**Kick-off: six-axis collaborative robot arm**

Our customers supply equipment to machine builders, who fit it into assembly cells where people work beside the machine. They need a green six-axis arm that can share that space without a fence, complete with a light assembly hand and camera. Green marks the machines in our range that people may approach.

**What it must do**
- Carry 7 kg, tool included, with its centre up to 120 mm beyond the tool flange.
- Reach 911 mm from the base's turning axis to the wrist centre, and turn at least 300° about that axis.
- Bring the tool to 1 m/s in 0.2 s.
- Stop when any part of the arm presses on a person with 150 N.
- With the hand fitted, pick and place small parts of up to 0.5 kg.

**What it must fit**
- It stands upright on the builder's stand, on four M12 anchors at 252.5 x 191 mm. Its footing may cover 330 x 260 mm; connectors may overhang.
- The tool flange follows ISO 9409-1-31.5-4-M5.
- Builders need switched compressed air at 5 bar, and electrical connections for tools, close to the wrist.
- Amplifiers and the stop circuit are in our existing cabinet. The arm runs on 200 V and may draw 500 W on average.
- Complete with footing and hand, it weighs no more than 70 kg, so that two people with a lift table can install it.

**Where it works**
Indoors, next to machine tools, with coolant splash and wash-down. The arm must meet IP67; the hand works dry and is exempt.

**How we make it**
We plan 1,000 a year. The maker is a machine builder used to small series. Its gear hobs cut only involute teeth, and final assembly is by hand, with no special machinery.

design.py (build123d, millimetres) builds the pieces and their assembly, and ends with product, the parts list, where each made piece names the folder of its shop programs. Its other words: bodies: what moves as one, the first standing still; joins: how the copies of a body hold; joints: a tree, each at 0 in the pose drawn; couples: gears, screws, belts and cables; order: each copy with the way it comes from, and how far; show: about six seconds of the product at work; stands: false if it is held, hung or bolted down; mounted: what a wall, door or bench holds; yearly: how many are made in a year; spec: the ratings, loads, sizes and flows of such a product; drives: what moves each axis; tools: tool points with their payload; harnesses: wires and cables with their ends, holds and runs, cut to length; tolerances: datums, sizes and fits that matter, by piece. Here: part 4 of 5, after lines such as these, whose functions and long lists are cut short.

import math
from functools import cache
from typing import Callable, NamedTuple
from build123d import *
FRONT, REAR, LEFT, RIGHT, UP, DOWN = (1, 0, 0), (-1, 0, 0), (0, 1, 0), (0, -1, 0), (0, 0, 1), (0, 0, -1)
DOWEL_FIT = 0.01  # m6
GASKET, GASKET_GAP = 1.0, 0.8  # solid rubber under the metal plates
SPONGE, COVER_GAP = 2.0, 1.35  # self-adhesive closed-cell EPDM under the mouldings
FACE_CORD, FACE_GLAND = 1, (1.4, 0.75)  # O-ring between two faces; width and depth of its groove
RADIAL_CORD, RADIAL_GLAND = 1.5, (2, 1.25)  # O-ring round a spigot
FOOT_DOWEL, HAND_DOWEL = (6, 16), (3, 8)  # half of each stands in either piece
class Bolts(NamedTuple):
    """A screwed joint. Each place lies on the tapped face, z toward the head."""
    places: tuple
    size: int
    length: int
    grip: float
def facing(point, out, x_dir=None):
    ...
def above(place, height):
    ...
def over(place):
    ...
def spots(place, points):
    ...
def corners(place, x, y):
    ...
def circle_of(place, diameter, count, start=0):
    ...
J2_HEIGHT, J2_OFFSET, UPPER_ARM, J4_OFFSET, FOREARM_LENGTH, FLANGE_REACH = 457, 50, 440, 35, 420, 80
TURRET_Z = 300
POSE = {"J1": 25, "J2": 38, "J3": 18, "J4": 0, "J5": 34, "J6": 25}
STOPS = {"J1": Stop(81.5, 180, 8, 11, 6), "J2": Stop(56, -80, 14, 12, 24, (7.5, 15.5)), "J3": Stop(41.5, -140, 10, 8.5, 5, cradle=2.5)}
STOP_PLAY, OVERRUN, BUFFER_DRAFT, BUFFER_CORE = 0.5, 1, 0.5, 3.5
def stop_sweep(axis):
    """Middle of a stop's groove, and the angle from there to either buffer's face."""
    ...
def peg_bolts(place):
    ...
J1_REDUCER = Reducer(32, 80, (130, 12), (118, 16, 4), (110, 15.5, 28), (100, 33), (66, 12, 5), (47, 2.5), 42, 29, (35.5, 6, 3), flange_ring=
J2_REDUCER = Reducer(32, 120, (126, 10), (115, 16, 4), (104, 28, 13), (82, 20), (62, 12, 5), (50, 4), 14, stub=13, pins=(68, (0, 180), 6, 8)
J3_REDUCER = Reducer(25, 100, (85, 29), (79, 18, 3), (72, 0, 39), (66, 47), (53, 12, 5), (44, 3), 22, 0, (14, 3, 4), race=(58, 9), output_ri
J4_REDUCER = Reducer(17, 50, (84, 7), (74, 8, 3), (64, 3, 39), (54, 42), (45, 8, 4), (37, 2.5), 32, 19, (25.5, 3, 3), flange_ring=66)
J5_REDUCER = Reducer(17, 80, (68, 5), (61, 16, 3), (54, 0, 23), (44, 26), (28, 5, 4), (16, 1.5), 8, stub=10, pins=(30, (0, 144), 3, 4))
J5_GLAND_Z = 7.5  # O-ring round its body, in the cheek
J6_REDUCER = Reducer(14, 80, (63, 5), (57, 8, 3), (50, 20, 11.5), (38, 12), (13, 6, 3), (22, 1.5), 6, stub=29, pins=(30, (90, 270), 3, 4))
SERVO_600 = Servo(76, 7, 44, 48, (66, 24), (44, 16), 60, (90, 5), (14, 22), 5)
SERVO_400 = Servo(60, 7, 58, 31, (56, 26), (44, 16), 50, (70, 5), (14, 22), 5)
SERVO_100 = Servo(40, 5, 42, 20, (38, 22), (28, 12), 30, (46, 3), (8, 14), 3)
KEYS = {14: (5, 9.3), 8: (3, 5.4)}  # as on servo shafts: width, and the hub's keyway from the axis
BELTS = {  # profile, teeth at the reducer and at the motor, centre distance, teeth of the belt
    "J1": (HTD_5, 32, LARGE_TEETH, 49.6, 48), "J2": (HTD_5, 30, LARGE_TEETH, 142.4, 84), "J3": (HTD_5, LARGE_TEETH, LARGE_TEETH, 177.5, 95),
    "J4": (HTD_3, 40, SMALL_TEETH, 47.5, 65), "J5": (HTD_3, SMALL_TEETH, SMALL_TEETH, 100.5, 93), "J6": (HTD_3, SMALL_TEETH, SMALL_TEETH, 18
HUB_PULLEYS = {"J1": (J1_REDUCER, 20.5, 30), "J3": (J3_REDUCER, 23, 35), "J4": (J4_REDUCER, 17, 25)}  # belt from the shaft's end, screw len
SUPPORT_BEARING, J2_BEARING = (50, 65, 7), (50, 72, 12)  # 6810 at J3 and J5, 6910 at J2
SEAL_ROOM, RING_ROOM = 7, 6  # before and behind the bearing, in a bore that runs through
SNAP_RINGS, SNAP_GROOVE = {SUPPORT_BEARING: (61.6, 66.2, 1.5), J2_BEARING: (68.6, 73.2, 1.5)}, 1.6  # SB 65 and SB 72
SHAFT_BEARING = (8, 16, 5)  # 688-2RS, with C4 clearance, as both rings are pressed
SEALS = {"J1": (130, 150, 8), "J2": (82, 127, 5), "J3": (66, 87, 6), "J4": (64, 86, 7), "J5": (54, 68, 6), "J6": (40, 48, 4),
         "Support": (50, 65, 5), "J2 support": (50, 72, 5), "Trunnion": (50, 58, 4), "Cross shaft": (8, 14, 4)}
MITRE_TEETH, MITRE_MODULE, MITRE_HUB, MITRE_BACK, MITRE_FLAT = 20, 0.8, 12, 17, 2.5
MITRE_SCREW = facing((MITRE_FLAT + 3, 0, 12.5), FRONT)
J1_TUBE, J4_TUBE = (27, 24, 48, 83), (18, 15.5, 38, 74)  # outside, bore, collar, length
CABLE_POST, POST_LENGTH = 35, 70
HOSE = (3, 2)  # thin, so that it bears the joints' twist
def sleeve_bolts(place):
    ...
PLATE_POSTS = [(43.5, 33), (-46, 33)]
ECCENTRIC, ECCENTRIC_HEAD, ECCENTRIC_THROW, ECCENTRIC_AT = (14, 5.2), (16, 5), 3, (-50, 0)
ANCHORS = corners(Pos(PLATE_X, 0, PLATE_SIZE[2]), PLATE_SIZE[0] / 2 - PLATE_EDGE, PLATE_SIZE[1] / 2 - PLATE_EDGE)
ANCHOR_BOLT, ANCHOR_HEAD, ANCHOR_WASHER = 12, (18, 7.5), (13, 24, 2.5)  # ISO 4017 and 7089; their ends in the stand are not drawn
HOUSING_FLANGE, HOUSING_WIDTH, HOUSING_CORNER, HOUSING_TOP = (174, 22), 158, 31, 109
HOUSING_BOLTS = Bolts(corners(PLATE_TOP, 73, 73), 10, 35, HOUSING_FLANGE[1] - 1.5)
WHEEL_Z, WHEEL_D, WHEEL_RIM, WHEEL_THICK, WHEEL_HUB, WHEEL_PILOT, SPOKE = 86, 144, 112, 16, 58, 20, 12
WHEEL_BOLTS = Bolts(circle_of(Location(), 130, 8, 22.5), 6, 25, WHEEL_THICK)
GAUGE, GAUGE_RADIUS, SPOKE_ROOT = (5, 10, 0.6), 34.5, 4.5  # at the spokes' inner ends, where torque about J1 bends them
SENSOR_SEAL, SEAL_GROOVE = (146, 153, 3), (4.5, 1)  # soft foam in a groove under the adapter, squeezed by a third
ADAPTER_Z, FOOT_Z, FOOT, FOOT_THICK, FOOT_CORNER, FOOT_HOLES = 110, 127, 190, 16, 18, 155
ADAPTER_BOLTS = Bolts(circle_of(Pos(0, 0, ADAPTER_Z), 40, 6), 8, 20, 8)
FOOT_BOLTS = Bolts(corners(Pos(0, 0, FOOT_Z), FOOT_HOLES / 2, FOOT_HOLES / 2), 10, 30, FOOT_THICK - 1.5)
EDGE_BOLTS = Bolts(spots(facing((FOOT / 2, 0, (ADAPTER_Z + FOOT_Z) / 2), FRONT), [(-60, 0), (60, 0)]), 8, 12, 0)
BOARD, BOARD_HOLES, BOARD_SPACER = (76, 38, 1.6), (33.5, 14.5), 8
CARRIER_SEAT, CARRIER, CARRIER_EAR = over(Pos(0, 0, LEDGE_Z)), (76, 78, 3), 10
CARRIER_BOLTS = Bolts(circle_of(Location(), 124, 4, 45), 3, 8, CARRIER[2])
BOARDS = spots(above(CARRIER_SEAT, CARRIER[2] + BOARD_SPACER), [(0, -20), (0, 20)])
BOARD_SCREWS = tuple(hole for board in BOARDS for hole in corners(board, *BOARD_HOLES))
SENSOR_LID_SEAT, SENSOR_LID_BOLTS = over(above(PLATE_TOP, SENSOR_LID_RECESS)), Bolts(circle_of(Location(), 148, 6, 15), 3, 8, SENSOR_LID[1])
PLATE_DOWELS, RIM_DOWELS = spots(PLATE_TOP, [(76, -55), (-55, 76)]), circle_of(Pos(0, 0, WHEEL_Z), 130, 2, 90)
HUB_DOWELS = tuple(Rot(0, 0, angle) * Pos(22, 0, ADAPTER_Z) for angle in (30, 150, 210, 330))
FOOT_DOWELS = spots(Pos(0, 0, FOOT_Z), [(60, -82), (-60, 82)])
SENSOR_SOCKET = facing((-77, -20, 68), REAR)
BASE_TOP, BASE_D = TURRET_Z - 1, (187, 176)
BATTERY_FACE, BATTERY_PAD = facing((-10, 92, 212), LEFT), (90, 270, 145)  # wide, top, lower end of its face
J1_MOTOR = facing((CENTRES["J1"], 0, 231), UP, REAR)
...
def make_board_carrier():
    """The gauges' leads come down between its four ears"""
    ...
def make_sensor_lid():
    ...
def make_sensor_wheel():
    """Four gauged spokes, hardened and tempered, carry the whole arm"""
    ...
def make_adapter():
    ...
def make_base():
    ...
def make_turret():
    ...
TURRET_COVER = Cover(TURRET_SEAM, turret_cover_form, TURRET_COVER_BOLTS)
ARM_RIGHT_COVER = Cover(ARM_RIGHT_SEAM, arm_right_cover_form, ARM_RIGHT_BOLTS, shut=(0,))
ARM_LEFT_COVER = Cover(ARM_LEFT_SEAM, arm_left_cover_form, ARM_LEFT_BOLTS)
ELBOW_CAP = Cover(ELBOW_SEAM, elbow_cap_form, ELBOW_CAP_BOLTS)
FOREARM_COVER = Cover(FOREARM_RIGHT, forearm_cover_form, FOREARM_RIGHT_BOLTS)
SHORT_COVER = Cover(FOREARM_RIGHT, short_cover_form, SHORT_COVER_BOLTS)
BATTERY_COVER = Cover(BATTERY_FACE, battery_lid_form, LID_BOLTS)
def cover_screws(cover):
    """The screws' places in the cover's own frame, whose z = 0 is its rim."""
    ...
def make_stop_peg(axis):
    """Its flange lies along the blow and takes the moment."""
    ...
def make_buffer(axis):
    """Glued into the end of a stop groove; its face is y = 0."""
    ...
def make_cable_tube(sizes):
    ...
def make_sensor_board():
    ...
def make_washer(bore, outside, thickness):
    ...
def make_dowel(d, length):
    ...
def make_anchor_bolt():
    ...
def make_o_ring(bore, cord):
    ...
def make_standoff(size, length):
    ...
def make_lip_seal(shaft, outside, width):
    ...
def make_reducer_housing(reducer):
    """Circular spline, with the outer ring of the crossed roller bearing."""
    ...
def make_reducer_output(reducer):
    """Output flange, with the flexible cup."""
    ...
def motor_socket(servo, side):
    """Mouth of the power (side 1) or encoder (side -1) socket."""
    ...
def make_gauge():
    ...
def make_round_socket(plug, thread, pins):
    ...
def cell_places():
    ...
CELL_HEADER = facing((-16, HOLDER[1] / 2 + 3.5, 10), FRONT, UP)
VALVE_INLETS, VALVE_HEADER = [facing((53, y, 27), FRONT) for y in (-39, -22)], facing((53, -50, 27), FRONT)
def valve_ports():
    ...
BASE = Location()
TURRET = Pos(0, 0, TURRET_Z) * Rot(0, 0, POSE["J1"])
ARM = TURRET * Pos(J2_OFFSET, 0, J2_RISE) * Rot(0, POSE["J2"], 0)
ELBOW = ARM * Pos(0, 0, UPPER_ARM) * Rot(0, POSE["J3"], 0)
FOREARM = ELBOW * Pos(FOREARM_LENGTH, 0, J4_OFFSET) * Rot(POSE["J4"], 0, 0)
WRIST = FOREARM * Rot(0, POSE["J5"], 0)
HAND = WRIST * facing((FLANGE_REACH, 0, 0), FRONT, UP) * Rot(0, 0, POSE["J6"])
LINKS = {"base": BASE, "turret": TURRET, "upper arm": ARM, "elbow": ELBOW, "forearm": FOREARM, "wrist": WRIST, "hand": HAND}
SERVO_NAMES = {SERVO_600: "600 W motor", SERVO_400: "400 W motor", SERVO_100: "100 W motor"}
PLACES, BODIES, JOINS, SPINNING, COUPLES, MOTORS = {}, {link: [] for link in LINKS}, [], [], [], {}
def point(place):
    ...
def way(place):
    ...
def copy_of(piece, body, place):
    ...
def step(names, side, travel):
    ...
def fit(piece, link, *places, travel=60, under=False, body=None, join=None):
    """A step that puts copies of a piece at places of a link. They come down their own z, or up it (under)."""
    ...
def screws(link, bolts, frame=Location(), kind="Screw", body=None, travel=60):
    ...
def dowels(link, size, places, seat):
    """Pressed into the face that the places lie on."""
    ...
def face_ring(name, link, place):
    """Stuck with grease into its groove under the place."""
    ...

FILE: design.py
def buffers(axis, link, face, casting):
    stop, (middle, half) = STOPS[axis], stop_sweep(axis)
    first, second = (face * Rot(0, 0, middle + side * half) * Pos(stop.radius, 0) for side in (1, -1))
    return fit(f"{axis} buffer", link, above(first, -stop.depth), over(above(second, -STOP_PLAY)), travel=30, join=(casting, "glue"))


def stop_peg(axis, link, place):
    return [fit(f"{axis} stop peg", link, place), screws(link, peg_bolts(place))]


def group(name, side, travel, *parts):
    return [{"group": name, "steps": list(parts)}, step([f"@{name}"], side, travel)]


def spin(body, link, place):
    SPINNING.append({"name": body, "type": "hinge", "on": link, "moves": body, "at": point(place), "axis": way(place)})


def reducer_unit(axis, housing, output, shaft, side, ratio, travel=80):
    """housing, output and shaft: the link that carries that part, and its place there."""
    place = LINKS[shaft[0]] * shaft[1]
    names = [copy_of(f"{axis} reducer {part}", link, LINKS[link] * at) for part, (link, at) in (("housing", housing), ("output", output))]
    names.append(copy_of(f"{axis} wave generator", f"{axis} input", place))
    spin(f"{axis} input", shaft[0], place)
    COUPLES.append({"follows": f"{axis} input", "drive": axis, "ratio": ratio, "between": [names[2], names[1 if housing[0] == shaft[0] else 0]], "unit": True})
    return step(names, side, travel)


def belt_place(motor, height, centre):
    """On the reducer's axis, in the belt's plane, with x toward the motor."""
    plane = Plane(above(motor, height))
    hub = Vector(centre).project_to_plane(plane)
    return Plane(hub, plane.origin - hub, plane.z_dir).location


def clocked(place, like):
    return Plane(place.position, Plane(like).x_dir, Plane(place).z_dir).location


def keyed_pulley(link, body, place, bore, under=False, piece=None):
    return [fit(piece or ("Large pulley" if bore == LARGE_PULLEY[2] else "Small pulley"), link, place, body=body, under=under, travel=30),
            fit("Set screw M3x5", link, place * facing((-bore / 2 - 5, 0, 0), REAR), body=body, travel=20)]


def mitre_gear(link, body, place):
    return [fit("Mitre gear", link, place, under=True, body=body), fit("Set screw M3x3", link, place * MITRE_SCREW, body=body, travel=20)]


def hub_pulley(axis, link, place):
    (reducer, reach, length), half = HUB_PULLEYS[axis], (BELTS[axis][0].width + 1) / 2
    circle, count, size = reducer.input_screws
    return [fit(f"{axis} pulley", link, place, body=f"{axis} input", travel=160),
            screws(link, Bolts(circle_of(above(place, -reach), circle, count), size, length, reach + half), body=f"{axis} input", travel=160)]


def motor_unit(axis, link, servo, place, belt, bolts, rim_out=False, sockets=0, travel=140):
    """The motor is screwed to its plate and given its pulley on the bench. Where the pulley goes in first, the belt hangs ready for it."""
    name, rotor, frame, (circle, size) = SERVO_NAMES[servo], f"{axis} rotor", LINKS[link], servo.screws
    _, _, teeth, centres, belt_teeth = BELTS[axis]
    wheel = belt * Pos(centres, 0) * Rot(0, 0, 180 / teeth * (belt_teeth % 2))
    case = frame * place * Rot(0, 0, sockets)
    parts = [copy_of(f"{name} {part}", link, case) for part in ("stator", "brake", "encoder")] + [copy_of(f"{name} rotor", rotor, frame * clocked(place, wheel))]
    plate = fit("J4 motor plate" if axis == "J4" else f"{name} plate", link, place, travel=30)
    pulley = keyed_pulley(link, rotor, over(wheel) if rim_out else wheel, servo.shaft[0], rim_out)
    driven = next(copy for copy in BODIES["cross shaft" if axis == "J6" else f"{axis} input"] if "pulley" in copy)
    spin(rotor, link, frame * place)
    COUPLES.append({"follows": rotor, "drive": "cross shaft" if axis == "J6" else f"{axis} input", "between": [pulley[0]["put"][0], driven], "belt": f"{axis} belt-1"})
    MOTORS[axis] = (servo, case, parts)
    fixing = Bolts(circle_of(over(place), circle, 4, 45), size, servo.flange + servo.plate, servo.flange)
    motor = group(f"{axis} motor", frame * bolts.places[0], travel, {"put": parts}, plate, screws(link, fixing, travel=110), *pulley)
    loop = [{"put": [copy_of(f"{axis} belt", link, frame * belt)], "in_place": "threaded"}]  # endless: it lies slack on both pulleys while the motor is loose
    return [*(motor + loop if rim_out else loop + motor), screws(link, bolts, travel=travel)]


def bearing(name, place, housing, shaft, seat, journal):
    """Both rings, pressed in down their own z. housing and shaft are bodies, seat and journal their copies."""
    rings = [copy_of(f"{name} outer ring", housing, place), copy_of(f"{name} inner ring", shaft, place)]
    JOINS.extend([[rings[0], seat, "press"], [rings[1], journal, "press"]])  # a support bearing's outer ring is only a push fit (H7)
    return step(rings, place, 30)


def support(name, ring, size, link, mouth, carrier, casting, sleeve):
    seat = above(mouth, -SEAL_ROOM - size[2])
    return [fit(ring, link, above(seat, -SNAP_RINGS[size][2]), travel=30), bearing(f"{name} bearing", LINKS[link] * seat, link, carrier, casting, sleeve),
            fit(f"{name} seal", link, over(above(mouth, -1)), under=True, join=(casting, "press"))]


def covered(piece, link, cover, seam=None):
    seam = seam or cover.seam
    shell = fit(piece, link, above(seam, COVER_GAP))
    gasket = fit(f"{piece} gasket", link, above(seam, COVER_GAP - SPONGE), under=True, travel=10, join=(shell["put"][0], "glue"))
    sleeves = fit(f"Cover sleeve M{cover.bolts.size}", link, *[seam * place for place in cover_screws(cover)], under=True, travel=10, join=(shell["put"][0], "press"))
    return [*group(f"{shell['put'][0]} with its gasket", LINKS[link] * seam, 60, shell, sleeves, gasket),
            screws(link, cover.bolts, seam * cover.seam.inverse(), "Screw" if link == "base" else "Cover screw")]


def tie_mount(link, place):
    return [fit("Tie mount", link, place, travel=90), screws(link, Bolts((place,), 4, 10, 2), travel=90)]


def led_in(names, frame, *moves):
    """A step round corners; the moves lead out from the seat."""
    return {"put": names, "path": [point(Location((0, 0, 0), frame.orientation) * Pos(*move)) for move in moves]}


def cable_post(link, place, angle, tucked=0, long=False):
    top = above(place, POST_LENGTH if long else CABLE_POST) * Rot(0, 0, angle)
    post, (mount, screw) = fit("Long cable post" if long else "Cable post", link, place, travel=130), tie_mount(link, top)
    return [post, led_in(mount["put"], LINKS[link] * top, (-tucked, 0, 0), (0, 0, 90)) if tucked else mount, screw]


def conduit_clamp(link, place, spacer=0):
    under = [fit("Clamp spacer", link, place)] if spacer else []
    return [*under, fit("Conduit clamp", link, above(place, spacer)), screws(link, CLAMP_BOLT._replace(length=CLAMP_BOLT.length + spacer), above(place, spacer))]


J1_BELT, J2_BELT = belt_place(J1_MOTOR, 16, (0, 0, 0)), belt_place(J2_MOTOR, 10.5, (0, 0, 0))

J3_BELT, J4_BELT = belt_place(J3_MOTOR, 17, J3_OUTPUT.position), belt_place(J4_MOTOR, 9.5, J4_OUTPUT.position)
J5_BELT, J6_BELT = (belt_place(motor, SMALL_BELT_Y - FOREARM_SEAM_Y + MOTOR_RECESS, (0, 0, 0)) for motor in (J5_MOTOR, J6_MOTOR))
J1_OUTPUT = Pos(0, 0, TURRET_Z) * J1_SEAT
CROSS_SHAFT = above(J6_BELT, -SMALL_BELT_Y)
J6_GEAR = facing((0, 0, 0), FRONT, RIGHT) * Rot(0, 0, 180 / MITRE_TEETH - 180 - POSE["J5"])
GAUGES = [Rot(0, 0, 90 * k) * facing((GAUGE_RADIUS, side[1] * SPOKE / 2, WHEEL_Z + WHEEL_THICK / 2), side) for side in (LEFT, RIGHT) for k in range(4)]
O_RINGS = {"J1": (J1_REDUCER.flange_ring, FACE_CORD), "J2": (J2_REDUCER.output_ring, FACE_CORD), "J3": (J3_REDUCER.output_ring, FACE_CORD), "J4": (J4_REDUCER.flange_ring, FACE_CORD),
           "J5": (J5_REDUCER.body[0] - 2 * RADIAL_GLAND[1], RADIAL_CORD), "Trunnion": (TRUNNION_STEP, RADIAL_CORD), "Gear room": (GEAR_ROOM - 2 * RADIAL_GLAND[1], RADIAL_CORD)}
PANEL_FRONT = above(PANEL_FACE, GASKET_GAP + PANEL[2])
MAIN_PLACE = PANEL_FRONT * Pos(*MAIN_SOCKET_AT)
PANEL_EARTH, PANEL_BOND = PANEL_FRONT * Pos(*EARTH_AT), over(PANEL_FRONT * Pos(*BOND_AT, -PANEL[2]))
TOOL_PLATE_TOP = above(TOOL_PLATE_FACE, GASKET_GAP + TOOL_PLATE[2])
ANGLED_PLUGS = [place * Rot(0, 0, PLUG_TURN) for place in spots(above(TOOL_PLATE_TOP, 10), TOOL_SOCKETS)]
ARM_POSTS = [over(place) for place in spots(J2_MOTOR, PLATE_POSTS)]
JAWS = [Rot(0, 0, angle) * Pos(JAW_X, 0, HAND_DECK + GRIPPER[2]) for angle in (0, 180)]
UNDER_FRAME = over(Pos(0, 0, HAND_DECK))
HAND_COVER_PLACE = above(UNDER_FRAME, -POST_LENGTH - HAND_SHEET)
HAND_FRONT = HAND_COVER_PLACE * facing((0, -HAND_COVER[1] / 2, HAND_COVER_HEIGHT), RIGHT)

PEDESTAL_STEPS = [
    fit("Mounting plate", "base"), fit("Anchor washer", "base", *ANCHORS), fit("Anchor bolt", "base", *[above(place, ANCHOR_WASHER[2]) for place in ANCHORS]),
    dowels("base", FOOT_DOWEL, PLATE_DOWELS, "Mounting plate-1"),
    *group("sensor", BASE, 80,
           fit("Sensor housing", "base"), fit("M12 socket", "base", SENSOR_SOCKET), dowels("base", FOOT_DOWEL, RIM_DOWELS, "Sensor housing-1"),
           *group("gauged wheel", BASE, 60, fit("Sensor wheel", "base", Pos(0, 0, WHEEL_Z)), dowels("base", FOOT_DOWEL, HUB_DOWELS, "Sensor wheel-1"),
                  *[fit("Strain gauge", "base", place, travel=5, join=("Sensor wheel-1", "glue")) for place in GAUGES]),
           screws("base", WHEEL_BOLTS, Pos(0, 0, WHEEL_Z)), fit("Board carrier", "base", CARRIER_SEAT), screws("base", CARRIER_BOLTS, CARRIER_SEAT),
           fit("Board spacer", "base", *[above(place, -BOARD_SPACER) for place in BOARD_SCREWS]), fit("Sensor board", "base", *BOARDS), screws("base", Bolts(BOARD_SCREWS, 3, 8, BOARD[2])),
           fit("Sensor lid", "base", SENSOR_LID_SEAT), screws("base", SENSOR_LID_BOLTS, SENSOR_LID_SEAT)),
    screws("base", HOUSING_BOLTS, travel=100), fit("Foam ring", "base", Pos(0, 0, (HOUSING_TOP + ADAPTER_Z + SEAL_GROOVE[1] - SENSOR_SEAL[2]) / 2)),
    fit("Adapter", "base"), screws("base", ADAPTER_BOLTS), screws("base", EDGE_BOLTS), dowels("base", FOOT_DOWEL, FOOT_DOWELS, "Adapter-1")]

BASE_STEPS = [
    *group("base", BASE, 60,
           fit("Base", "base"), fit("J1 seal", "base", over(Pos(0, 0, BASE_TOP - 1)), under=True, join=("Base-1", "press")), buffers("J1", "base", Pos(0, 0, BASE_TOP), "Base-1"),
           *group("turret", BASE, 120,
                  fit("Turret", "turret"), fit("Stop pin", "turret", above(J1_STOP, -STOP_PIN_SEAT), join=("Turret-1", "press")), fit("J1 cable tube", "turret", J1_TUBE_SEAT),
                  *group("J1 reducer", J1_OUTPUT, 120,
                         reducer_unit("J1", ("turret", J1_SEAT), ("base", J1_OUTPUT), ("base", clocked(J1_OUTPUT, J1_BELT)), J1_OUTPUT, -J1_REDUCER.ratio - 1), face_ring("J1", "turret", over(J1_SEAT))),
                  screws("turret", J1_FLANGE_BOLTS)),
           screws("base", J1_OUTPUT_BOLTS, travel=160), *hub_pulley("J1", "base", over(J1_BELT)),
           *motor_unit("J1", "base", SERVO_400, J1_MOTOR, J1_BELT, J1_PLATE_BOLTS), *cable_post("base", BASE_POST, 90, long=True)),
    *[{"put": screws("base", FOOT_BOLTS._replace(places=pair))["put"], "path": [[0, 0, 35], [0, side, 0]]} for pair, side in ((FOOT_BOLTS.places[:2], 80), (FOOT_BOLTS.places[2:], -80))],
    fit("Panel gasket", "base", above(PANEL_FACE, (GASKET_GAP - GASKET) / 2)),
    fit("Cell holder", "base", BATTERY_FACE), screws("base", HOLDER_BOLTS)]

ARM_STEPS = [
    *group("upper arm", BASE, 200,
           fit("Upper arm", "upper arm"), *support("J2 support", "J2 snap ring", J2_BEARING, "upper arm", J2_SUPPORT, "turret", "Upper arm-1", "Support sleeve-1"),
           buffers("J2", "upper arm", J2_SUPPORT, "Upper arm-1"),
           *group("J2 reducer", ARM * J2_SEAT, 80,
                  reducer_unit("J2", ("upper arm", J2_SEAT), ("turret", J2_OUTPUT), ("upper arm", clocked(J2_SEAT, J2_BELT)), ARM * J2_SEAT, J2_REDUCER.ratio),
                  *keyed_pulley("upper arm", "J2 input", over(J2_BELT), J2_REDUCER.shaft, piece="J2 pulley")),
           screws("upper arm", J2_FLANGE_BOLTS), fit("J2 seal", "upper arm", facing((0, BARREL_END - 0.3, 0), RIGHT), under=True, join=("Upper arm-1", "press")),
           *motor_unit("J2", "upper arm", SERVO_600, J2_MOTOR, J2_BELT, J2_PLATE_BOLTS, sockets=180),
           fit("Belt eccentric", "upper arm", J2_ECCENTRIC.places[0] * Pos(0, -ECCENTRIC_THROW), travel=140), screws("upper arm", J2_ECCENTRIC, travel=140),
           *cable_post("upper arm", ARM_POSTS[0], -90, 14), *cable_post("upper arm", ARM_POSTS[1], -90, 14), face_ring("J2", "turret", above(J2_OUTPUT, J2_REDUCER.output[1]))),
    fit("J2 centring ring", "turret", above(J2_OUTPUT, J2_REDUCER.output[1] - J2_REDUCER.recess[1])),
    fit("Pull dowel", "turret", *[above(place, -J2_REDUCER.pins[3]) for place in J2_DOWELS], join=("Turret-1", "press")), screws("turret", J2_OUTPUT_BOLTS),
    fit("Support sleeve", "turret", J2_SLEEVE_PLACE), screws("turret", sleeve_bolts(J2_SLEEVE_PLACE)), *stop_peg("J2", "turret", J2_STOP),
    fit("Shoulder cap", "turret", CAP_SEAT), screws("turret", CAP_BOLTS, CAP_SEAT, "Cover screw"), fit("Set screw M5x5", "turret", CAP_SEAT * Pos(*CAP_PLUG, CAP_THICK)),
    *tie_mount("turret", TURRET_MOUNT), *tie_mount("upper arm", ARM_MOUNT)]

WRIST_STEPS = [
    *group("J6 reducer", WRIST * J6_SEAT, 70,
           reducer_unit("J6", ("wrist", J6_SEAT), ("hand", Pos(0, 0, NECK[-1][0] - FLANGE_REACH)), ("wrist", clocked(J6_SEAT, J6_GEAR)), HAND, -J6_REDUCER.ratio),
           *mitre_gear("wrist", "J6 input", J6_GEAR), fit("Drive pin", "hand", *[above(place, -FLANGE_THICK - DRIVE_PIN[1] / 2) for place in DRIVE_PINS], join=("Tool flange-1", "press")),
           fit("Tool flange", "hand"), screws("hand", FLANGE_BOLTS)),
    fit("End ring", "wrist", J6_SEAT), screws("wrist", END_RING_BOLTS, J6_SEAT), fit("J6 seal", "wrist", over(above(J6_SEAT, END_RING[1])), under=True, join=("End ring-1", "press")),
    fit("Port plug", "wrist", GEAR_PLUG, NECK_PLUG), fit("Port plug", "wrist", GEAR_VENT, J5_VENT)]

# The bare trunnion stands on the anvil while its support bearing is pressed on by the inner ring; the outer ring is later pushed into the cheek by its free face.
TRUNNION_STEPS = [
    fit("Wrist trunnion", "wrist", TRUNNION_SEAT),
    bearing("Support bearing", FOREARM * over(above(FOREARM_RIGHT, J5_FLOAT - J5_BEARING_DEPTH + SUPPORT_BEARING[2])), "forearm", "wrist", "Forearm-1", "Wrist trunnion-1"),
    bearing("Shaft bearing", WRIST * over(above(TRUNNION_SEAT, INNER_BEARING_Z)), "wrist", "cross shaft", "Wrist trunnion-1", "Cross shaft-1"),
    fit("Cross shaft", "forearm", CROSS_SHAFT, under=True, body="cross shaft"),
    fit("Cross shaft seal", "wrist", over(above(TRUNNION_SEAT, SHAFT_SEAL_Z + SEALS["Cross shaft"][2])), under=True, join=("Wrist trunnion-1", "press")),  # over a fitting sleeve
    bearing("Shaft bearing", WRIST * above(TRUNNION_SEAT, OUTER_BEARING_Z), "wrist", "cross shaft", "Wrist trunnion-1", "Cross shaft-1"),
    *mitre_gear("forearm", "cross shaft", CROSS_SHAFT), fit("Gear room O-ring", "wrist", above(TRUNNION_SEAT, NOSE_GLAND_Z), under=True, travel=30),
    fit("Shim ring", "forearm", above(TRUNNION_SEAT, TRUNNION_RELIEF), body="cross shaft"),
    {**fit("Parallel key", "forearm", CROSS_SHAFT * Pos(KEYS[8][1] - 0.1 - KEYS[8][0], 0, CROSS_KEY[0]), body="cross shaft"), "from": way(FOREARM * facing((0, 0, 0), REAR))},
    *keyed_pulley("forearm", "cross shaft", J6_BELT, SHAFT_BEARING[0])]
spin("cross shaft", "wrist", FOREARM * CROSS_SHAFT)
COUPLES.append({"follows": "cross shaft", "drive": "J6 input", "ratio": -1, "between": ["Mitre gear-2", "Mitre gear-1"]})

FOREARM_STEPS = [
    fit("Forearm", "forearm"), fit("Trunnion seal", "forearm", over(above(TRUNNION_SEAL_FLOOR, SEALS["Trunnion"][2])), under=True, join=("Forearm-1", "press")),
    *group("wrist", HAND, 120,
           fit("Wrist body", "wrist"), fit("J5 seal", "wrist", over(J5_MOUTH), under=True, join=("Wrist body-1", "press")),
           fit("Drive pin", "wrist", *[above(place, -DRIVE_PIN[1] / 2) for place in J5_PINS], join=("Wrist body-1", "press")),
           fit("Trunnion O-ring", "wrist", above(TRUNNION_SEAT, RADIAL_GLAND[0] / 2), travel=30)),
    *group("J5 reducer", FOREARM * FOREARM_LEFT, 80,
           reducer_unit("J5", ("forearm", J5_SEAT), ("wrist", J5_SEAT), ("forearm", clocked(J5_SEAT, J5_BELT)), FOREARM * FOREARM_LEFT, J5_REDUCER.ratio),
           fit("J5 O-ring", "forearm", above(J5_SEAT, J5_GLAND_Z), travel=30)),
    screws("forearm", J5_FLANGE_BOLTS), screws("wrist", J5_OUTPUT_BOLTS, travel=80), *keyed_pulley("forearm", "J5 input", J5_BELT, J5_REDUCER.shaft), *WRIST_STEPS,
    *group("trunnion", WRIST * TRUNNION_SEAT, 60, *TRUNNION_STEPS), screws("wrist", TRUNNION_BOLTS, TRUNNION_SEAT),
    led_in([copy_of("Valve block", "forearm", FOREARM * Pos(VALVES.position))], FOREARM, (0, MOTOR_RECESS + 1, 0), (0, 0, -13), (0, 60, 0)),
    fit("Port tube", "forearm", *[Pos(VALVES.position) * above(place, -6) for place in valve_ports()]), screws("forearm", VALVE_BOLTS),
    led_in(fit("Tie mount", "forearm", FOREARM_MOUNT)["put"], FOREARM, (0, 0, 10), (0, 90, 0)), screws("forearm", Bolts((FOREARM_MOUNT,), 4, 10, 2), travel=90),
    *motor_unit("J5", "forearm", SERVO_100, J5_MOTOR, J5_BELT, J5_PLATE_BOLTS, True, 180, 100), *motor_unit("J6", "forearm", SERVO_100, J6_MOTOR, J6_BELT, J6_PLATE_BOLTS, True, 0, 100),
    fit("J4 cable tube", "forearm", J4_TUBE_SEAT),
    *group("J4 reducer", ELBOW * J4_OUTPUT, 100,
           reducer_unit("J4", ("forearm", J4_SEAT), ("elbow", J4_OUTPUT), ("elbow", clocked(J4_OUTPUT, J4_BELT)), ELBOW * J4_OUTPUT, -J4_REDUCER.ratio - 1), face_ring("J4", "forearm", over(J4_SEAT))),
    screws("forearm", J4_FLANGE_BOLTS), fit("Port plug", "forearm", *PORTS),
    fit("Connector gasket", "forearm", above(TOOL_PLATE_FACE, (GASKET_GAP - GASKET) / 2))]

ELBOW_STEPS = [
    *group("elbow", ARM, 200,
           fit("Elbow housing", "elbow"), *support("Support", "Snap ring", SUPPORT_BEARING, "elbow", J3_SUPPORT, "upper arm", "Elbow housing-1", "Support sleeve-2"),
           buffers("J3", "elbow", J3_SUPPORT, "Elbow housing-1"),
           led_in(reducer_unit("J3", ("elbow", J3_SEAT), ("upper arm", J3_OUTPUT), ("upper arm", clocked(J3_OUTPUT, J3_BELT)), ELBOW * J3_SEAT, J3_REDUCER.ratio + 1)["put"],
                  ELBOW, (0, -20.5, 0), (-4, 0, 0), (0, 0, 22), (-120, 0, 0)),
           screws("elbow", J3_FLANGE_BOLTS), fit("J3 seal", "elbow", facing((0, ELBOW_END - 0.5, 0), RIGHT), under=True, join=("Elbow housing-1", "press")),
           fit("J4 seal", "elbow", over(above(J4_MOUTH, SEALS["J4"][2] - J4_SEAL_DEPTH)), under=True, join=("Elbow housing-1", "press")),
           *group("forearm", ELBOW * J4_MOUTH, 100, *FOREARM_STEPS), screws("elbow", J4_OUTPUT_BOLTS, travel=120), *hub_pulley("J4", "elbow", over(J4_BELT)),
           fit("Motor standoff", "elbow", *J4_BOSSES, travel=130), *motor_unit("J4", "elbow", SERVO_100, J4_MOTOR, J4_BELT, J4_PLATE_BOLTS, sockets=90),
           *cable_post("elbow", ELBOW_POSTS[0], 180), fit("Long cable post", "elbow", ELBOW_POSTS[1], travel=130), face_ring("J3", "upper arm", above(J3_OUTPUT, J3_REDUCER.output[1]))),
    fit("J3 centring ring", "upper arm", J3_HUB), screws("upper arm", J3_OUTPUT_BOLTS),
    fit("Support sleeve", "upper arm", J3_SLEEVE_PLACE), screws("upper arm", sleeve_bolts(J3_SLEEVE_PLACE)), *stop_peg("J3", "upper arm", J3_STOP),
    *hub_pulley("J3", "upper arm", J3_BELT), *motor_unit("J3", "upper arm", SERVO_400, J3_MOTOR, J3_BELT, J3_PLATE_BOLTS, True, 180), fit("Port plug", "elbow", ELBOW_PLUG)]

COVER_STEPS = [
    *[screws(link, earth_bolt(place), kind="Earth screw") for link, place in (("base", BASE_EARTH), ("turret", TURRET_EARTH), ("upper arm", ARM_EARTH))],
    screws("elbow", earth_bolt(ELBOW_EARTH), kind="Earth screw", travel=120), screws("forearm", earth_bolt(FOREARM_EARTH, 6), kind="Earth screw", travel=100),
    *group("connector plate", FOREARM * TOOL_PLATE_FACE, 40,
           fit("Connector plate", "forearm", above(TOOL_PLATE_FACE, GASKET_GAP)), fit("M8 socket", "forearm", TOOL_PLATE_TOP * Pos(*SMALL_SOCKET)),
           fit("M12 socket", "forearm", *spots(TOOL_PLATE_TOP, TOOL_SOCKETS))),
    screws("forearm", TOOL_PLATE_BOLTS, kind="Plated screw"),
    *group("rear panel", PANEL_FACE, 60,
           fit("Rear panel", "base", above(PANEL_FACE, GASKET_GAP)), fit("Main socket", "base", MAIN_PLACE), screws("base", Bolts(corners(MAIN_PLACE, *MAIN_HOLES), 4, 8, 4)),
           fit("Air inlet", "base", *spots(PANEL_FRONT, AIR_INLETS)), screws("base", earth_bolt(PANEL_BOND, 6), kind="Earth screw")),
    screws("base", PANEL_BOLTS), fit("Cell", "base", *[BATTERY_FACE * place for place in cell_places()]) | {"from": LEFT}, *covered("Battery lid", "base", BATTERY_COVER),
    fit("Saddle plug", "turret", SADDLE_PLUG, travel=30, join=("Turret-1", "snap")),
    fit("Sealing washer", "upper arm", above(ARM_RIGHT_COVER.bolts.places[0], (COVER_GAP - SPONGE) / 2)),
    *covered("Arm right cover", "upper arm", ARM_RIGHT_COVER), *covered("Turret cover", "turret", TURRET_COVER), *covered("Arm left cover", "upper arm", ARM_LEFT_COVER),
    *covered("Elbow cap", "elbow", ELBOW_CAP), *covered("Forearm cover", "forearm", FOREARM_COVER), *covered("Forearm cover", "forearm", FOREARM_COVER, FOREARM_LEFT),
    *covered("Short cover", "forearm", SHORT_COVER),
    screws("base", earth_bolt(PANEL_EARTH, 6), kind="Earth screw"), fit("Sensor plug", "base", above(SENSOR_SOCKET, 10)),
    step([copy_of(piece, "base", above(MAIN_PLACE, MAIN_SOCKET[2]) * Rot(0, 0, angle)) for piece, angle in (("Main plug", 0), ("Locking lever", 0), ("Locking lever", 180))], MAIN_PLACE, 60)]
JOINS += [[f"Locking lever-{k}", "Main socket-1", "snap"] for k in (1, 2)]  # the levers are drawn shut and spring over their pegs

HAND_STEPS = [
    fit("Dowel pin", "hand", Pos(FLANGE_CIRCLE / 2, 0, -6), join=("Tool flange-1", "press")), fit("Sensor adapter", "hand"), screws("hand", TOOL_BOLTS),
    *group("wrist sensor", HAND, 60, fit("Wrist force sensor", "hand"), dowels("hand", HAND_DOWEL, map(over, SENSOR_DOWELS), "Wrist force sensor-1")), screws("hand", WRIST_SENSOR_BOLTS),
    dowels("hand", HAND_DOWEL, HAND_FLANGE_DOWELS, "Wrist force sensor-1"), fit("Hand flange", "hand", Pos(0, 0, HAND_FLANGE_Z)), screws("hand", HAND_FLANGE_BOLTS),
    fit("Hand post", "hand", *corners(Pos(0, 0, HAND_FRAME_Z - HAND_POST), *HAND_POSTS)),
    *group("gripper", HAND, 40,
           fit("Hand frame", "hand", Pos(0, 0, HAND_FRAME_Z)), dowels("hand", HAND_DOWEL, [above(place, HAND_FRAME_Z) for place in FRAME_DOWELS], "Hand frame-1"),
           *group("dowelled gripper", HAND, 40,
                  step([copy_of("Gripper body", "hand", above(HAND, HAND_DECK)), copy_of("Gripper pinion", "pinion", above(HAND, HAND_DECK)),
                        *[copy_of("Gripper jaw", f"jaw {k + 1}", HAND * JAWS[k]) for k in range(2)]], HAND, 40),
                  dowels("hand", HAND_DOWEL, [over(above(FRAME_SLOTS[0], HAND_FRAME_Z))], "Gripper body-1")),
           screws("hand", Bolts(corners(UNDER_FRAME, *GRIPPER_SCREWS), 4, 12, HAND_FRAME)),
           *group("dowelled camera", HAND, 60, fit("Camera", "hand", Pos(*CAMERA_AT, HAND_DECK)), dowels("hand", HAND_DOWEL, [over(above(FRAME_SLOTS[1], HAND_FRAME_Z))], "Camera-1")),
           screws("hand", Bolts(spots(Pos(*CAMERA_AT) * UNDER_FRAME, CAMERA_SCREWS), 4, 12, HAND_FRAME)),
           *[part for at, side in HAND_MOUNTS.items() for part in tie_mount("hand", facing((*at, HAND_FRAME_Z), DOWN, side))]),
    screws("hand", Bolts(corners(Pos(0, 0, HAND_FRAME_Z), *HAND_POSTS), 5, 16, HAND_FRAME), travel=120),
    fit("Cover post", "hand", *spots(Pos(0, 0, HAND_DECK), COVER_POSTS)),
    *group("hand cover", HAND, 120,
           fit("Hand cover", "hand", HAND_COVER_PLACE), fit("Hand panel", "hand", above(HAND_FRONT, -HAND_SHEET - HAND_PANEL[2]), under=True, travel=70),
           screws("hand", Bolts(spots(above(HAND_FRONT, -HAND_SHEET), [(x, -z) for x, z in HAND_PANEL_SCREWS]), 3, 5, HAND_SHEET), kind="Plated screw"),
           fit("Light pipe", "hand", HAND_FRONT * Pos(HAND_LAMP[0], -HAND_LAMP[1]), join=("Hand cover-1", "press"))),
    screws("hand", Bolts(spots(Pos(0, 0, HAND_DECK + POST_LENGTH), COVER_POSTS), 4, 8, HAND_SHEET)),
    *[part for k in range(2) for part in (*group(f"padded finger {k + 1}", HAND, 60, fit("Finger", "hand", above(JAWS[k], JAW[2]), body=f"jaw {k + 1}"),
                                                 fit("Finger pad", "hand", above(JAWS[k], JAW[2]) * FINGER_PAD_SEAT, travel=10, body=f"jaw {k + 1}", join=(f"Finger-{k + 1}", "glue"))),
                                          screws("hand", Bolts(spots(above(JAWS[k], JAW[2]), FINGER_SCREWS), 3, 10, FINGER[1][1]), body=f"jaw {k + 1}"))],
    fit("Socket cap", "forearm", TOOL_PLATE_TOP * Pos(*SMALL_SOCKET, 10)), fit("Angled plug", "forearm", *ANGLED_PLUGS),
    *conduit_clamp("base", BASE_CLAMP), *conduit_clamp("turret", TURRET_CLAMP, CLAMP_SPACER), *conduit_clamp("elbow", ELBOW_CLAMP)]
spin("pinion", "hand", above(HAND, HAND_DECK + GRIPPER[2] / 2))
COUPLES += [{"follows": "pinion", "drive": "grip", "ratio": math.degrees(2 / PINION), "between": ["Gripper pinion-1", "Gripper jaw-1"], "unit": True},
            {"follows": "second jaw", "drive": "pinion", "ratio": math.radians(PINION / 2), "between": ["Gripper jaw-2", "Gripper pinion-1"], "unit": True}]


# ================================================================ wiring
# The drivers, the brake outputs and the stop circuit stand in the controller's cabinet; a stop opens their contactor and drops the brakes.
# Rails, all through the main socket:
#   three phases of 200 V from each driver: J1 and J3 2.6 A, J2 3.8 A, J4 to J6 0.9 A, and at most 2.5 times that at peak
#   24 V, 0.3 A for each brake; 5 V, 0.6 A for the encoders, and a screened RS-485 pair for each
#   24 V, 0.1 A for the valves and 0.5 A for each of the three tool sockets: four feeds, each fused at 0.8 A for its 1 A contacts
#   earth to each motor, and to a screw of its own in rear panel, base, turret, upper arm, elbow and forearm
# Every wire that lies with the phases is insulated for 600 V. Each screen has a drain wire, on a pin of its own in every plug; the cabinet earths them.
# The cabinet has the mains breaker and a fuse in each rail.
# The arm's and the forearm's harnesses are finished and tested on the bench, and plug together under the elbow cap. Their plugs pass the tubes one after
# another; the main socket's modules clip into its frame, so a new J1 or J4 belt slips over the unplugged ends.
# Each run across a joint is greased, and tied off untwisted at the middle of the joint's travel: J1, J3 and J4 then twist theirs by 405, 515 and 396
# degrees a metre each way. The hoses bear 600, the pairs 900.
# 6 V from four cells keeps the encoders' counts. The base sensor has a cable of its own: 24 V and RS-485 for each of its two boards,
# whose switching converters give 5 V, 0.1 A and lose 0.1 W.
def on(link, *points):
    return [point(LINKS[link] * Pos(*at)) for at in points]


def end(copy, by, place, **more):
    return {"on": copy, "by": by, "at": point(place), "out": way(place), "row": way(place * Rot(0, 90, 0)), **more}


def hold(how, copy, place):
    return {how: copy, "at": point(place), "along": way(place)}


def earth_end(screw, place, angle):
    return {"on": screw, "by": "ring M4", "at": point(place), "out": way(place * Rot(0, 0, angle) * Rot(0, 90, 0)), "row": way(place)}


def free_end(by, at, out):
    return {"by": by, "at": at, "out" if by == "open" else "along": out}


def pins_of(name, first, last):
    return [f"{name}.{pin}" for pin in range(first, last + 1)]


def screened_pair(net, start, to):
    """Two cores and the drain, on the three pins from start, and from to, onward."""
    (a, first), (b, second) = start.split("."), to.split(".")
    return {"kind": "2x0.08 screened twisted pair with drain, PTFE flex robot cable 600 V", "d": 2, "from": a, "to": b,
            "cores": [[net + sign, str(int(first) + k), str(int(second) + k), colour, 0.01] for k, (sign, colour) in enumerate((("+", "green"), ("-", "yellow"), (" screen", "grey")))]}


PHASE_WIRES = {SERVO_600: ("AWG20", 3.8), SERVO_400: ("AWG22", 2.6), SERVO_100: ("AWG26", 0.9)}
CORE_COLOURS = ("white", "brown", "green", "yellow", "grey", "pink", "blue", "red", "black")  # DIN 47100
TOOL_NETS = {"force": ("24V", "0V"), "gripper": ("24V", "0V", "open", "shut", "is open", "is shut"), "spare": ("24V", "0V", "in", "out")}
CAMERA_NETS = ("24V", "0V", "TX+", "TX-", "RX+", "RX-", "trigger", "light", "screen")
SENSOR_NETS = ("+24V", "GND", "A", "B")
FINE_WIRE, EARTH_WIRE = "AWG28 {} PTFE flex 600 V", "AWG{} green-yellow PTFE flex 600 V"
FEEDS = [  # net, where it goes, wire, amps; the first 36 take the power contacts, the next one the frame's terminal
    *[(f"{axis} {net}", f"{axis} power.{pin + 1}", f"{PHASE_WIRES[servo][0]} {colour} PTFE flex 600 V", PHASE_WIRES[servo][1] * (net != "PE"))
      for axis, (servo, *_) in MOTORS.items() for pin, (net, colour) in enumerate((("U", "red"), ("V", "white"), ("W", "black"), ("PE", "green-yellow")))],
    *[(f"{axis} brake{sign}", f"{axis} power.{pin}", FINE_WIRE.format("yellow"), 0.3) for axis in MOTORS for sign, pin in (("+", 5), ("-", 6))],
    ("PE", "backup.3", EARTH_WIRE.format(16), 0), ("5V", "backup.4", "AWG26 white PTFE flex 600 V", 0.6), ("0V", "backup.5", "AWG26 brown PTFE flex 600 V", 0.6),
    *[(f"valve {net}", f"valves.{pin + 1}", FINE_WIRE.format(CORE_COLOURS[pin]), 0.1) for pin, net in enumerate(("24V", "1", "2", "3"))],
    *[(f"{socket} {net}", f"{socket}.{pin + 1}", FINE_WIRE.format(CORE_COLOURS[pin]), 0.5 if pin < 2 else 0.01)
      for socket, nets in TOOL_NETS.items() for pin, net in enumerate(nets)]]
PAIRS = {**{f"{axis} SD": f"{axis} encoder.5" for axis in MOTORS}, "force TX": "force.3", "force RX": "force.6"}  # the first of each pair's three pins
EARTHS = {  # screw, its place, the way of the lug, wire gauge
    "panel": ("M4x6-2", PANEL_BOND, 90, 16), "base": ("M4x8-1", BASE_EARTH, 40, 16), "turret": ("M4x8-2", TURRET * TURRET_EARTH, 70, 20),
    "arm": ("M4x8-3", ARM * ARM_EARTH, 60, 20), "elbow": ("M4x8-4", ELBOW * ELBOW_EARTH, 180, 20), "forearm": ("M4x6-1", FOREARM * FOREARM_EARTH, -90, 20)}
MAIN_BACK = over(above(MAIN_PLACE, -4))
SOCKET_BACKS = [FOREARM * over(above(place, -8)) for place in spots(TOOL_PLATE_TOP, [*TOOL_SOCKETS, SMALL_SOCKET])]
VALVE_PLACE = FOREARM * Pos(VALVES.position)
WIRES = [
    *[[net, f"main.{k + 1}", to, wire, amps] for k, (net, to, wire, amps) in enumerate(FEEDS)],
    *[[net, f"cells.{pin}", f"backup.{pin}", f"AWG26 {colour} PTFE flex 600 V", 0.01] for net, pin, colour in (("BAT+", 1, "red"), ("BAT-", 2, "black"))],
    *[[net, f"backup.{joint}", f"{axis} encoder.{pin + 1}", FINE_WIRE.format(colour), amps] for axis in MOTORS
      for pin, (net, joint, colour, amps) in enumerate((("5V", 4, "white", 0.1), ("0V", 5, "brown", 0.1), ("BAT+", 1, "red", 0.01), ("BAT-", 2, "black", 0.01)))],
    *[["PE", "backup.3", f"{name} earth.1", EARTH_WIRE.format(gauge), 0] for name, (*_, gauge) in EARTHS.items()]]
ELBOW_PLUGS = {  # no two housings are alike; x and z in the elbow, the tails of both halves, and where its pins go on to
    "phase plug": ("Micro-Fit 2x5", (4, 62), (45, 50), [*pins_of("J5 power", 1, 4), *pins_of("J6 power", 1, 4), "forearm earth.1"]),
    "encoder plug": ("DF11 2x7", (4, 74), (60, 55), [*pins_of("J5 encoder", 1, 7), *pins_of("J6 encoder", 1, 7)]),
    "tool plug": ("JST PHD 2x7", (23, 75), (70, 75), [*pins_of("force", 1, 8), *pins_of("gripper", 1, 6)]),
    "brake plug": ("DF11 2x6", (23, 65), (60, 70), [*pins_of("J5 power", 5, 6), *pins_of("J6 power", 5, 6), *pins_of("valves", 1, 4), *pins_of("spare", 1, 4)]),
    "air union 1": ("fitting", (-11, 72), (60, 52), []), "air union 2": ("fitting", (-11, 62), (52, 50), [])}
AT_ELBOW = {to: f"{name}.{k + 1}" for name, (*_, onward) in ELBOW_PLUGS.items() for k, to in enumerate(onward)}
TIES = {name: hold("tie", f"Tie mount-{k + 1}", PLACES["Tie mount"][k] * facing((10, 0, 11), LEFT)) for k, name in enumerate(("base", "arm low", "arm high", "turret", "cheek", "forearm", "elbow"))}


def motor_ends(*axes):
    return {f"{axis} {name}": end(parts[2], plug, case * motor_socket(servo, side), keyed="by the length of its branch and a numbered sleeve")
            for axis in axes for servo, case, parts in [MOTORS[axis]] for name, plug, side in (("power", "Micro-Fit 2x3", 1), ("encoder", "JST GH 7", -1))}


def elbow_ends(out, other):
    return {name: {"by": by, "body": "elbow", "at": point(place), "out": way(place), "row": way(place * Rot(0, 90, 0)), "mates": f"{other}.{name}"}
            for name, (by, (x, z), *_) in ELBOW_PLUGS.items() for place in [ELBOW * facing((x, -6, z), out)]}


def hoses(start, to):
    return [{"kind": "PU hose {}x{}".format(*HOSE), "d": HOSE[0], "from": f"{start} {k}", "to": f"{to} {k}"} for k in (1, 2)]


ARM_HARNESS = {
    "name": "Arm", "after": "J3 belt-1",
    "ends": {
        "main": end("Main socket-1", "solder", MAIN_BACK, pins={str(k + 1): point(MAIN_BACK * Pos(4.4 * (k % 6 - 2.5), 4 * (k // 6 - 6.5))) for k in range(len(FEEDS) + 3 * len(PAIRS))}),
        **motor_ends("J1", "J2", "J3", "J4"), **elbow_ends(RIGHT, "Forearm"),
        **{f"air in {k + 1}": end(f"Air inlet-{k + 1}", "fitting", over(above(place, -12))) for k, place in enumerate(spots(PANEL_FRONT, AIR_INLETS))},
        "cells": end("Cell holder-1", "JST PH 2", BATTERY_FACE * CELL_HEADER),
        **{f"{name} earth": earth_end(f"Earth screw {screw}", place, angle) for name, (screw, place, angle, _) in EARTHS.items() if name != "forearm"},
        "backup": free_end("splice", (-40, 62, 170), REAR)},
    "holds": {name: tie for name, tie in TIES.items() if name != "forearm"},
    "runs": [
        ["main", 135, "base"], ["air in 1", 138, "base"], ["air in 2", 132, "base"], ["cells", 70, [-16, 88, 170], "backup"], ["backup", 70, [-66, 44, 174], "base"],
        ["base", 135, "base earth"], ["turret", 80, *on("turret", (20, -103, 138), (8, -99, 136)), "turret earth"], ["base", 95, "J1 power"], ["base", 80, "J1 encoder"],
        ["base", 130, "panel earth"], ["cheek", 70, "arm earth"], ["elbow", 65, "elbow earth"],
        {"via": ["base", 420, *on("base", (-14, 14, 150), (-4, -22, 150), (-4, -38, 176), (-2, -12, 202), (0, 0, 225), (0, 0, 320)), *on("turret", (2, -22, 48), (6, -75, 54), (13, -98, 68)), "turret"], "cover": "braid"},
        {"via": ["turret", 245, *on("turret", (40, -104, 130), (49, -88, 155)), *on("upper arm", (0, -55, 0), (-18, -28, 22), (-50, -36, 62)), "arm low"], "cover": "braid"},
        ["arm low", 94, "arm high"], ["arm high", 105, *on("upper arm", (-36, -48, 216)), "J2 power"], ["arm high", 95, *on("upper arm", (-40, -48, 210)), "J2 encoder"],
        ["arm high", 65, "J3 power"], ["arm high", 75, "J3 encoder"], ["arm high", 145, *on("upper arm", (-40, -48, 238), (-22, -80, 270)), "cheek"],
        {"via": ["cheek", 265, *on("upper arm", (14, -94, 350), (26, -98, 395), (14, -100, 428), (2, -84, 440)), *on("elbow", (0, -54, -2), (-3, -39, 12)), "elbow"], "cover": "braid"},
        ["elbow", 150, *on("elbow", (-10, -46, 52), (-26, -50, 50), (-36, -50, 20), (-45, -48, -12)), "J4 power"], ["elbow", 132, *on("elbow", (-12, -45, 56), (-30, -48, 55), (-42, -50, 28), (-46, -46, 2)), "J4 encoder"],
        *[["elbow", tails[0], name] for name, (*_, tails, _) in ELBOW_PLUGS.items()]],
    "wires": [[net, start, AT_ELBOW.get(to, to), *rest] for net, start, to, *rest in WIRES],
    "cables": [*[screened_pair(net, f"main.{len(FEEDS) + 3 * k + 1}", AT_ELBOW.get(to, to)) for k, (net, to) in enumerate(PAIRS.items())], *hoses("air in", "air union")]}

FOREARM_HARNESS = {
    "name": "Forearm", "after": "J3 belt-1",
    "ends": {
        **elbow_ends(LEFT, "Arm"), **motor_ends("J5", "J6"),
        **{name: end(copy, f"JST GH {count}", place, keyed="by a white sleeve")
           for name, (copy, count), place in zip(TOOL_NETS, (("M12 socket-2", 8), ("M12 socket-3", 8), ("M8 socket-1", 4)), SOCKET_BACKS)},
        **{f"air out {k + 1}": end("Valve block-1", "fitting", VALVE_PLACE * place) for k, place in enumerate(VALVE_INLETS)},
        "valves": end("Valve block-1", "JST PH 4", VALVE_PLACE * VALVE_HEADER), "forearm earth": earth_end(f"Earth screw {EARTHS['forearm'][0]}", *EARTHS["forearm"][1:3])},
    "holds": {"post": hold("tie", "Long cable post-2", ELBOW * ELBOW_POSTS[1] * Pos(-6, 6.5, POST_LENGTH - 5)), "forearm": TIES["forearm"]},
    "runs": [
        *[[name, tails[1], "post"] for name, (*_, tails, _) in ELBOW_PLUGS.items()],
        {"via": ["post", 480, *on("elbow", (-48, 22, 48), (-58, -6, 34), (-46, -30, 28), (-22, -18, 30), (0, -2, 35), (20, 0, 35), (105, 0, 35)),
                 *on("forearm", (-265, 2, -12), (-220, 8, -29), (-180, 11, -30)), "forearm"], "cover": "braid"},
        ["forearm", 80, "forearm earth"], ["forearm", 85, "valves"], ["forearm", 85, "air out 1"], ["forearm", 82, "air out 2"],
        *[["forearm", length, f"{axis} {plug}"] for axis, length in (("J5", 75), ("J6", 60)) for plug in ("power", "encoder")],
        *[["forearm", 112, socket] for socket in TOOL_NETS]],
    "wires": [[net, AT_ELBOW[to], to, *rest] for net, _, to, *rest in WIRES if to in AT_ELBOW],
    "cables": [*[screened_pair(net, AT_ELBOW[to], to) for net, to in PAIRS.items() if to in AT_ELBOW], *hoses("air union", "air out")]}

# The sensor is wired from below on the bench. Each gauge's lead is glued to its spoke, so that no pull reaches the foil.
GAUGE_PLUGS, GAUGE_LENGTHS = (3, 1, 0, 2, 3, 2, 0, 1), (85, 105, 110, 125, 95, 145, 125, 80)


def gauge_lead(k, socket, length):
    spoke, side, z = Rot(0, 0, 90 * k), 1 if k < 4 else -1, WHEEL_Z + WHEEL_THICK / 2
    return {"name": f"Gauge lead {k + 1}", "after": "Screw M3x8-12",
            "ends": {"gauge": end(f"Strain gauge-{k + 1}", "lead", spoke * facing((GAUGE_RADIUS + GAUGE[0] / 2, side * (SPOKE / 2 + GAUGE[2]), z), FRONT, UP), pitch=1),
                     "board": {"board": f"Sensor board-{k // 4 + 1}", "ref": f"J{socket + 2}", "keyed": "by a numbered sleeve"}},
            "holds": {"spoke": {"by": "glue", **hold("on", "Sensor wheel-1", spoke * facing((48, side * (SPOKE / 2 + 1), z - 5), (0.6, 0, -0.8)))}},
            "runs": [["gauge", 13, "spoke"], {"via": ["spoke", length, *[point(spoke * Pos(x, side * 9, height)) for x, height in ((51, 66), (44, 46))], "board"], "cover": "twisted"}],
            "wires": [[net, f"gauge.{pin + 1}", f"board.{pin + 1}", f"AWG30 {CORE_COLOURS[pin]} PTFE", 0.005] for pin, net in enumerate(("+5V", f"S{2 * socket}", f"S{2 * socket + 1}", "GND"))]}


GAUGE_LEADS = [gauge_lead(k, *lead) for k, lead in enumerate(zip(GAUGE_PLUGS, GAUGE_LENGTHS))]
SENSOR_HARNESS = {
    "name": "Sensor", "after": "M12 socket-1",
    "ends": {"socket": end("M12 socket-1", "JST GH 8", over(above(SENSOR_SOCKET, -8))), **{f"board {k}": {"board": f"Sensor board-{k}", "ref": "J1", "keyed": "either way works", "after": "Screw M3x8-12"} for k in (1, 2)}},
    "runs": [["socket", 90, "board 1"], ["socket", 65, "board 2"]],
    "wires": [[net, f"socket.{4 * k + pin + 1}", f"board {k + 1}.{pin + 1}", f"AWG26 {CORE_COLOURS[4 * k + pin]} PTFE", 0.1] for k in range(2) for pin, net in enumerate(SENSOR_NETS)]}

GLANDS = spots(above(MAIN_PLACE, MAIN_SOCKET[2] + HOOD[2] + GLAND_LENGTH), [(0, GLAND_SPREAD), (0, -GLAND_SPREAD)])
CONTROLLER_CABLES = [
    {"name": f"{name} cable", "ends": {"plug": end(socket, by, place, drawn=plug), "cabinet": free_end("open", floor, out)},
     "runs": [["plug", *run, "cabinet"]], "cables": [{"kind": kind, "d": d, "from": "plug", "to": "cabinet"}]}
    for name, socket, plug, by, place, kind, d, run, floor, out in (
        ("Power", "Main socket-1", "Main plug-1", "heavy-duty", GLANDS[0], "ready-made motor cable", 15, [275, [-312, -14, 160]], (-300, -14, 2), UP),
        ("Signal", "Main socket-1", "Main plug-1", "heavy-duty", GLANDS[1], "ready-made encoder cable", 12, [220, [-288, -14, 135]], (-280, -14, 2), UP),
        ("Sensor", "M12 socket-1", "Sensor plug-1", "M12 8", above(SENSOR_SOCKET, 50), "ready-made sensor cable", 6, [180, [-225, -20, 58]], (-262, -20, 2), UP))]

EARTH_LEAD = {
    "name": "Earth lead", "ends": {"stud": earth_end("Earth screw M4x6-3", PANEL_EARTH, -90), "cabinet": free_end("open", (-235, 14, 2), UP)},
    "runs": [["stud", 240, [-150, 26, 140], [-215, 18, 90], "cabinet"]], "wires": [["PE", "stud.1", "cabinet.1", "4 mm2 green-yellow", 0]]}

ANGLED_EXITS = [FOREARM * place * facing((42, 0, 15), FRONT) for place in ANGLED_PLUGS]
HAND_LOOP = on("hand", (6, 62, 40), (38, 56, 82), (72, 48, 106), (108, 34, 100), (128, 16, 66), (100, 0, 52))
HAND_LEADS = [  # each unit comes with its lead, and the plug goes on after threading
    {"name": f"{name.capitalize()} lead",
     "ends": {"plug": end(f"M12 socket-{k + 2}", "M12 8", ANGLED_EXITS[k], drawn=f"Angled plug-{k + 1}", fitted_in_place=True, keyed="by a white sleeve"), name: end(unit, "lead", place, pitch=1.2)},
     "holds": {"frame": hold("tie", "Tie mount-8", PLACES["Tie mount"][7] * facing((12.3 - 4.6 * k, 0, 8), LEFT))},
     "runs": [{"via": ["plug", length, *on("forearm", *bends), *HAND_LOOP, "frame"], "cover": "sleeve"}, {"via": ["frame", tail, name], "cover": "sleeve"}],
     "wires": [[f"{name} {net}", f"plug.{pin + 1}", f"{name}.{pin + 1}", f"AWG22 {CORE_COLOURS[pin]} PTFE flex", 0.5 if pin < 2 else 0.01] for pin, net in enumerate(TOOL_NETS[name])],
     "cables": [screened_pair(net, to.replace(name, "plug"), to) for net, to in PAIRS.items() if to.startswith(name)]}
    for k, (name, unit, place, length, tail, bends) in enumerate((
        ("force", "Wrist force sensor-1", above(HAND, HAND_FLANGE_Z), 650, 76, [(-66, -50, 68), (-32, -68, 42), (-11, -68, -4), (22, -70, -42)]),
        ("gripper", "Gripper body-1", HAND * UNDER_FRAME, 670, 68, [(-80, -68, 68), (-46, -78, 39), (-19, -76, -9), (19, -80, -46)])))]

CAMERA_CABLE = {
    "name": "Camera cable",
    "ends": {"cabinet": free_end("open", (-200, -80, 2), UP), "camera": end("Camera-1", "lead", HAND * facing((CAMERA_AT[0] - CAMERA[0] / 2, CAMERA_AT[1], HAND_DECK + 22), REAR), pitch=1.2)},
    "holds": {**{name: hold("by", f"Conduit clamp-{k + 1}", PLACES["Conduit clamp"][k] * facing(CLAMP_RING, FRONT)) for k, name in enumerate(("base", "turret", "elbow"))},
              "loop": hold("tie", "Tie mount-9", PLACES["Tie mount"][8] * facing((10, 0, 12.5), LEFT)), "hand": hold("tie", "Hand frame-1", HAND * facing((-125, -18, HAND_DECK + 4.5), REAR))},
    "runs": [{"via": ["cabinet", 365, [-180, -92, 160], [-130, -92, 260], "base"], "cover": "conduit 12"},
             {"via": ["base", 630, [-125, 50, 285], [-190, 130, 190], [-170, 215, 110], [-100, 215, 150], [-112, 140, 270], [-70, 102, 332], "turret"], "cover": "conduit 12"},
             {"via": ["turret", 810, *on("turret", (139, 126, 54), (208, 130, 115), (264, 128, 221), (311, 128, 341)),
                      *on("elbow", (62, 128, 10), (72, 104, 72), (80, 50, 96)), "elbow"], "cover": "conduit 12"},
             {"via": ["elbow", 940, *on("forearm", (-325, -60, 64), (-250, -100, 62), (-167, -96, 37), (-98, -86, 0), (-23, -78, -46)),
                      *on("hand", (-13, 68, -5), (4, 68, 41), (37, 62, 79), (70, 54, 110), (103, 40, 115), (129, 20, 87), (140, 0, 44), (120, -30, 20), (80, -48, 48)), "loop"], "cover": "conduit 10"},
             {"via": ["loop", 176, *on("hand", (-20, -52, 64), (-70, -46, 84), (-100, -26, 88)), "hand"], "cover": "conduit 10"},
             {"via": ["hand", 255, *on("hand", (-162, -34, 94), (-146, -66, 100), (-80, -66, 104)), "camera"], "cover": "braid"}],
    "cables": [{"kind": "4x2x0.14 screened twisted pairs with drain, torsion robot cable", "d": 5.5, "from": "cabinet", "to": "camera",
                "cores": [[f"camera {net}", str(pin + 1), str(pin + 1), CORE_COLOURS[pin], 0.2 if pin < 2 else 0.01] for pin, net in enumerate(CAMERA_NETS)]}]}
HARNESSES = [ARM_HARNESS, FOREARM_HARNESS, SENSOR_HARNESS, *GAUGE_LEADS, *CONTROLLER_CABLES, EARTH_LEAD, *HAND_LEADS, CAMERA_CABLE]


def copies(name, piece):
    return [place * piece for place in PLACES[name]]


if __name__ == "__main__":
    assembly = Compound(children=[
        *copies("Mounting plate", make_mounting_plate()),  # Mounting plate
        *copies("Anchor washer", make_washer(*ANCHOR_WASHER)),  # Anchor washer
        *copies("Anchor bolt", make_anchor_bolt()),  # Anchor bolt
        *copies("Dowel 6x16", make_dowel(FOOT_DOWEL[0] + DOWEL_FIT, FOOT_DOWEL[1])),  # Dowel 6x16
        *copies("Board carrier", make_board_carrier()),  # Board carrier
        *copies("Sensor lid", make_sensor_lid()),  # Sensor lid
        *copies("Board spacer", make_standoff(3, BOARD_SPACER)),  # Board spacer
        *copies("Sensor board", make_sensor_board()),  # Sensor board
        *copies("Sensor housing", make_sensor_housing()),  # Sensor housing
        *copies("M12 socket", make_round_socket(12, 16, 8)),  # M12 socket
        *copies("Sensor wheel", make_sensor_wheel()),  # Sensor wheel
        *copies("Strain gauge", make_gauge()),  # Strain gauge
        *copies("Foam ring", make_washer(*SENSOR_SEAL)),  # Foam ring
        *copies("Adapter", make_adapter()),  # Adapter
        *copies("Base", make_base()),  # Base
        *copies("J1 seal", make_lip_seal(*SEALS["J1"])),  # J1 seal
        *copies("Turret", make_turret()),  # Turret
        *copies("Stop pin", make_dowel(STOP_PIN[0] + DOWEL_FIT, STOP_PIN[1])),  # Stop pin
        *copies("J2 stop peg", make_stop_peg("J2")),  # J2 stop peg
        *copies("J3 stop peg", make_stop_peg("J3")),  # J3 stop peg
        *copies("J1 buffer", make_buffer("J1")),  # J1 buffer
        *copies("J2 buffer", make_buffer("J2")),  # J2 buffer
        *copies("J3 buffer", make_buffer("J3")),  # J3 buffer
        *copies("J1 O-ring", make_o_ring(*O_RINGS["J1"])),  # J1 O-ring
        *copies("J2 O-ring", make_o_ring(*O_RINGS["J2"])),  # J2 O-ring
        *copies("J3 O-ring", make_o_ring(*O_RINGS["J3"])),  # J3 O-ring
        *copies("J4 O-ring", make_o_ring(*O_RINGS["J4"])),  # J4 O-ring
        *copies("J5 O-ring", make_o_ring(*O_RINGS["J5"])),  # J5 O-ring
        *copies("Trunnion O-ring", make_o_ring(*O_RINGS["Trunnion"])),  # Trunnion O-ring
        *copies("Gear room O-ring", make_o_ring(*O_RINGS["Gear room"])),  # Gear room O-ring
        *copies("J1 cable tube", make_cable_tube(J1_TUBE)),  # J1 cable tube
        *copies("J1 reducer housing", make_reducer_housing(J1_REDUCER)),  # J1 reducer housing
        *copies("J1 reducer output", make_reducer_output(J1_REDUCER)),  # J1 reducer output
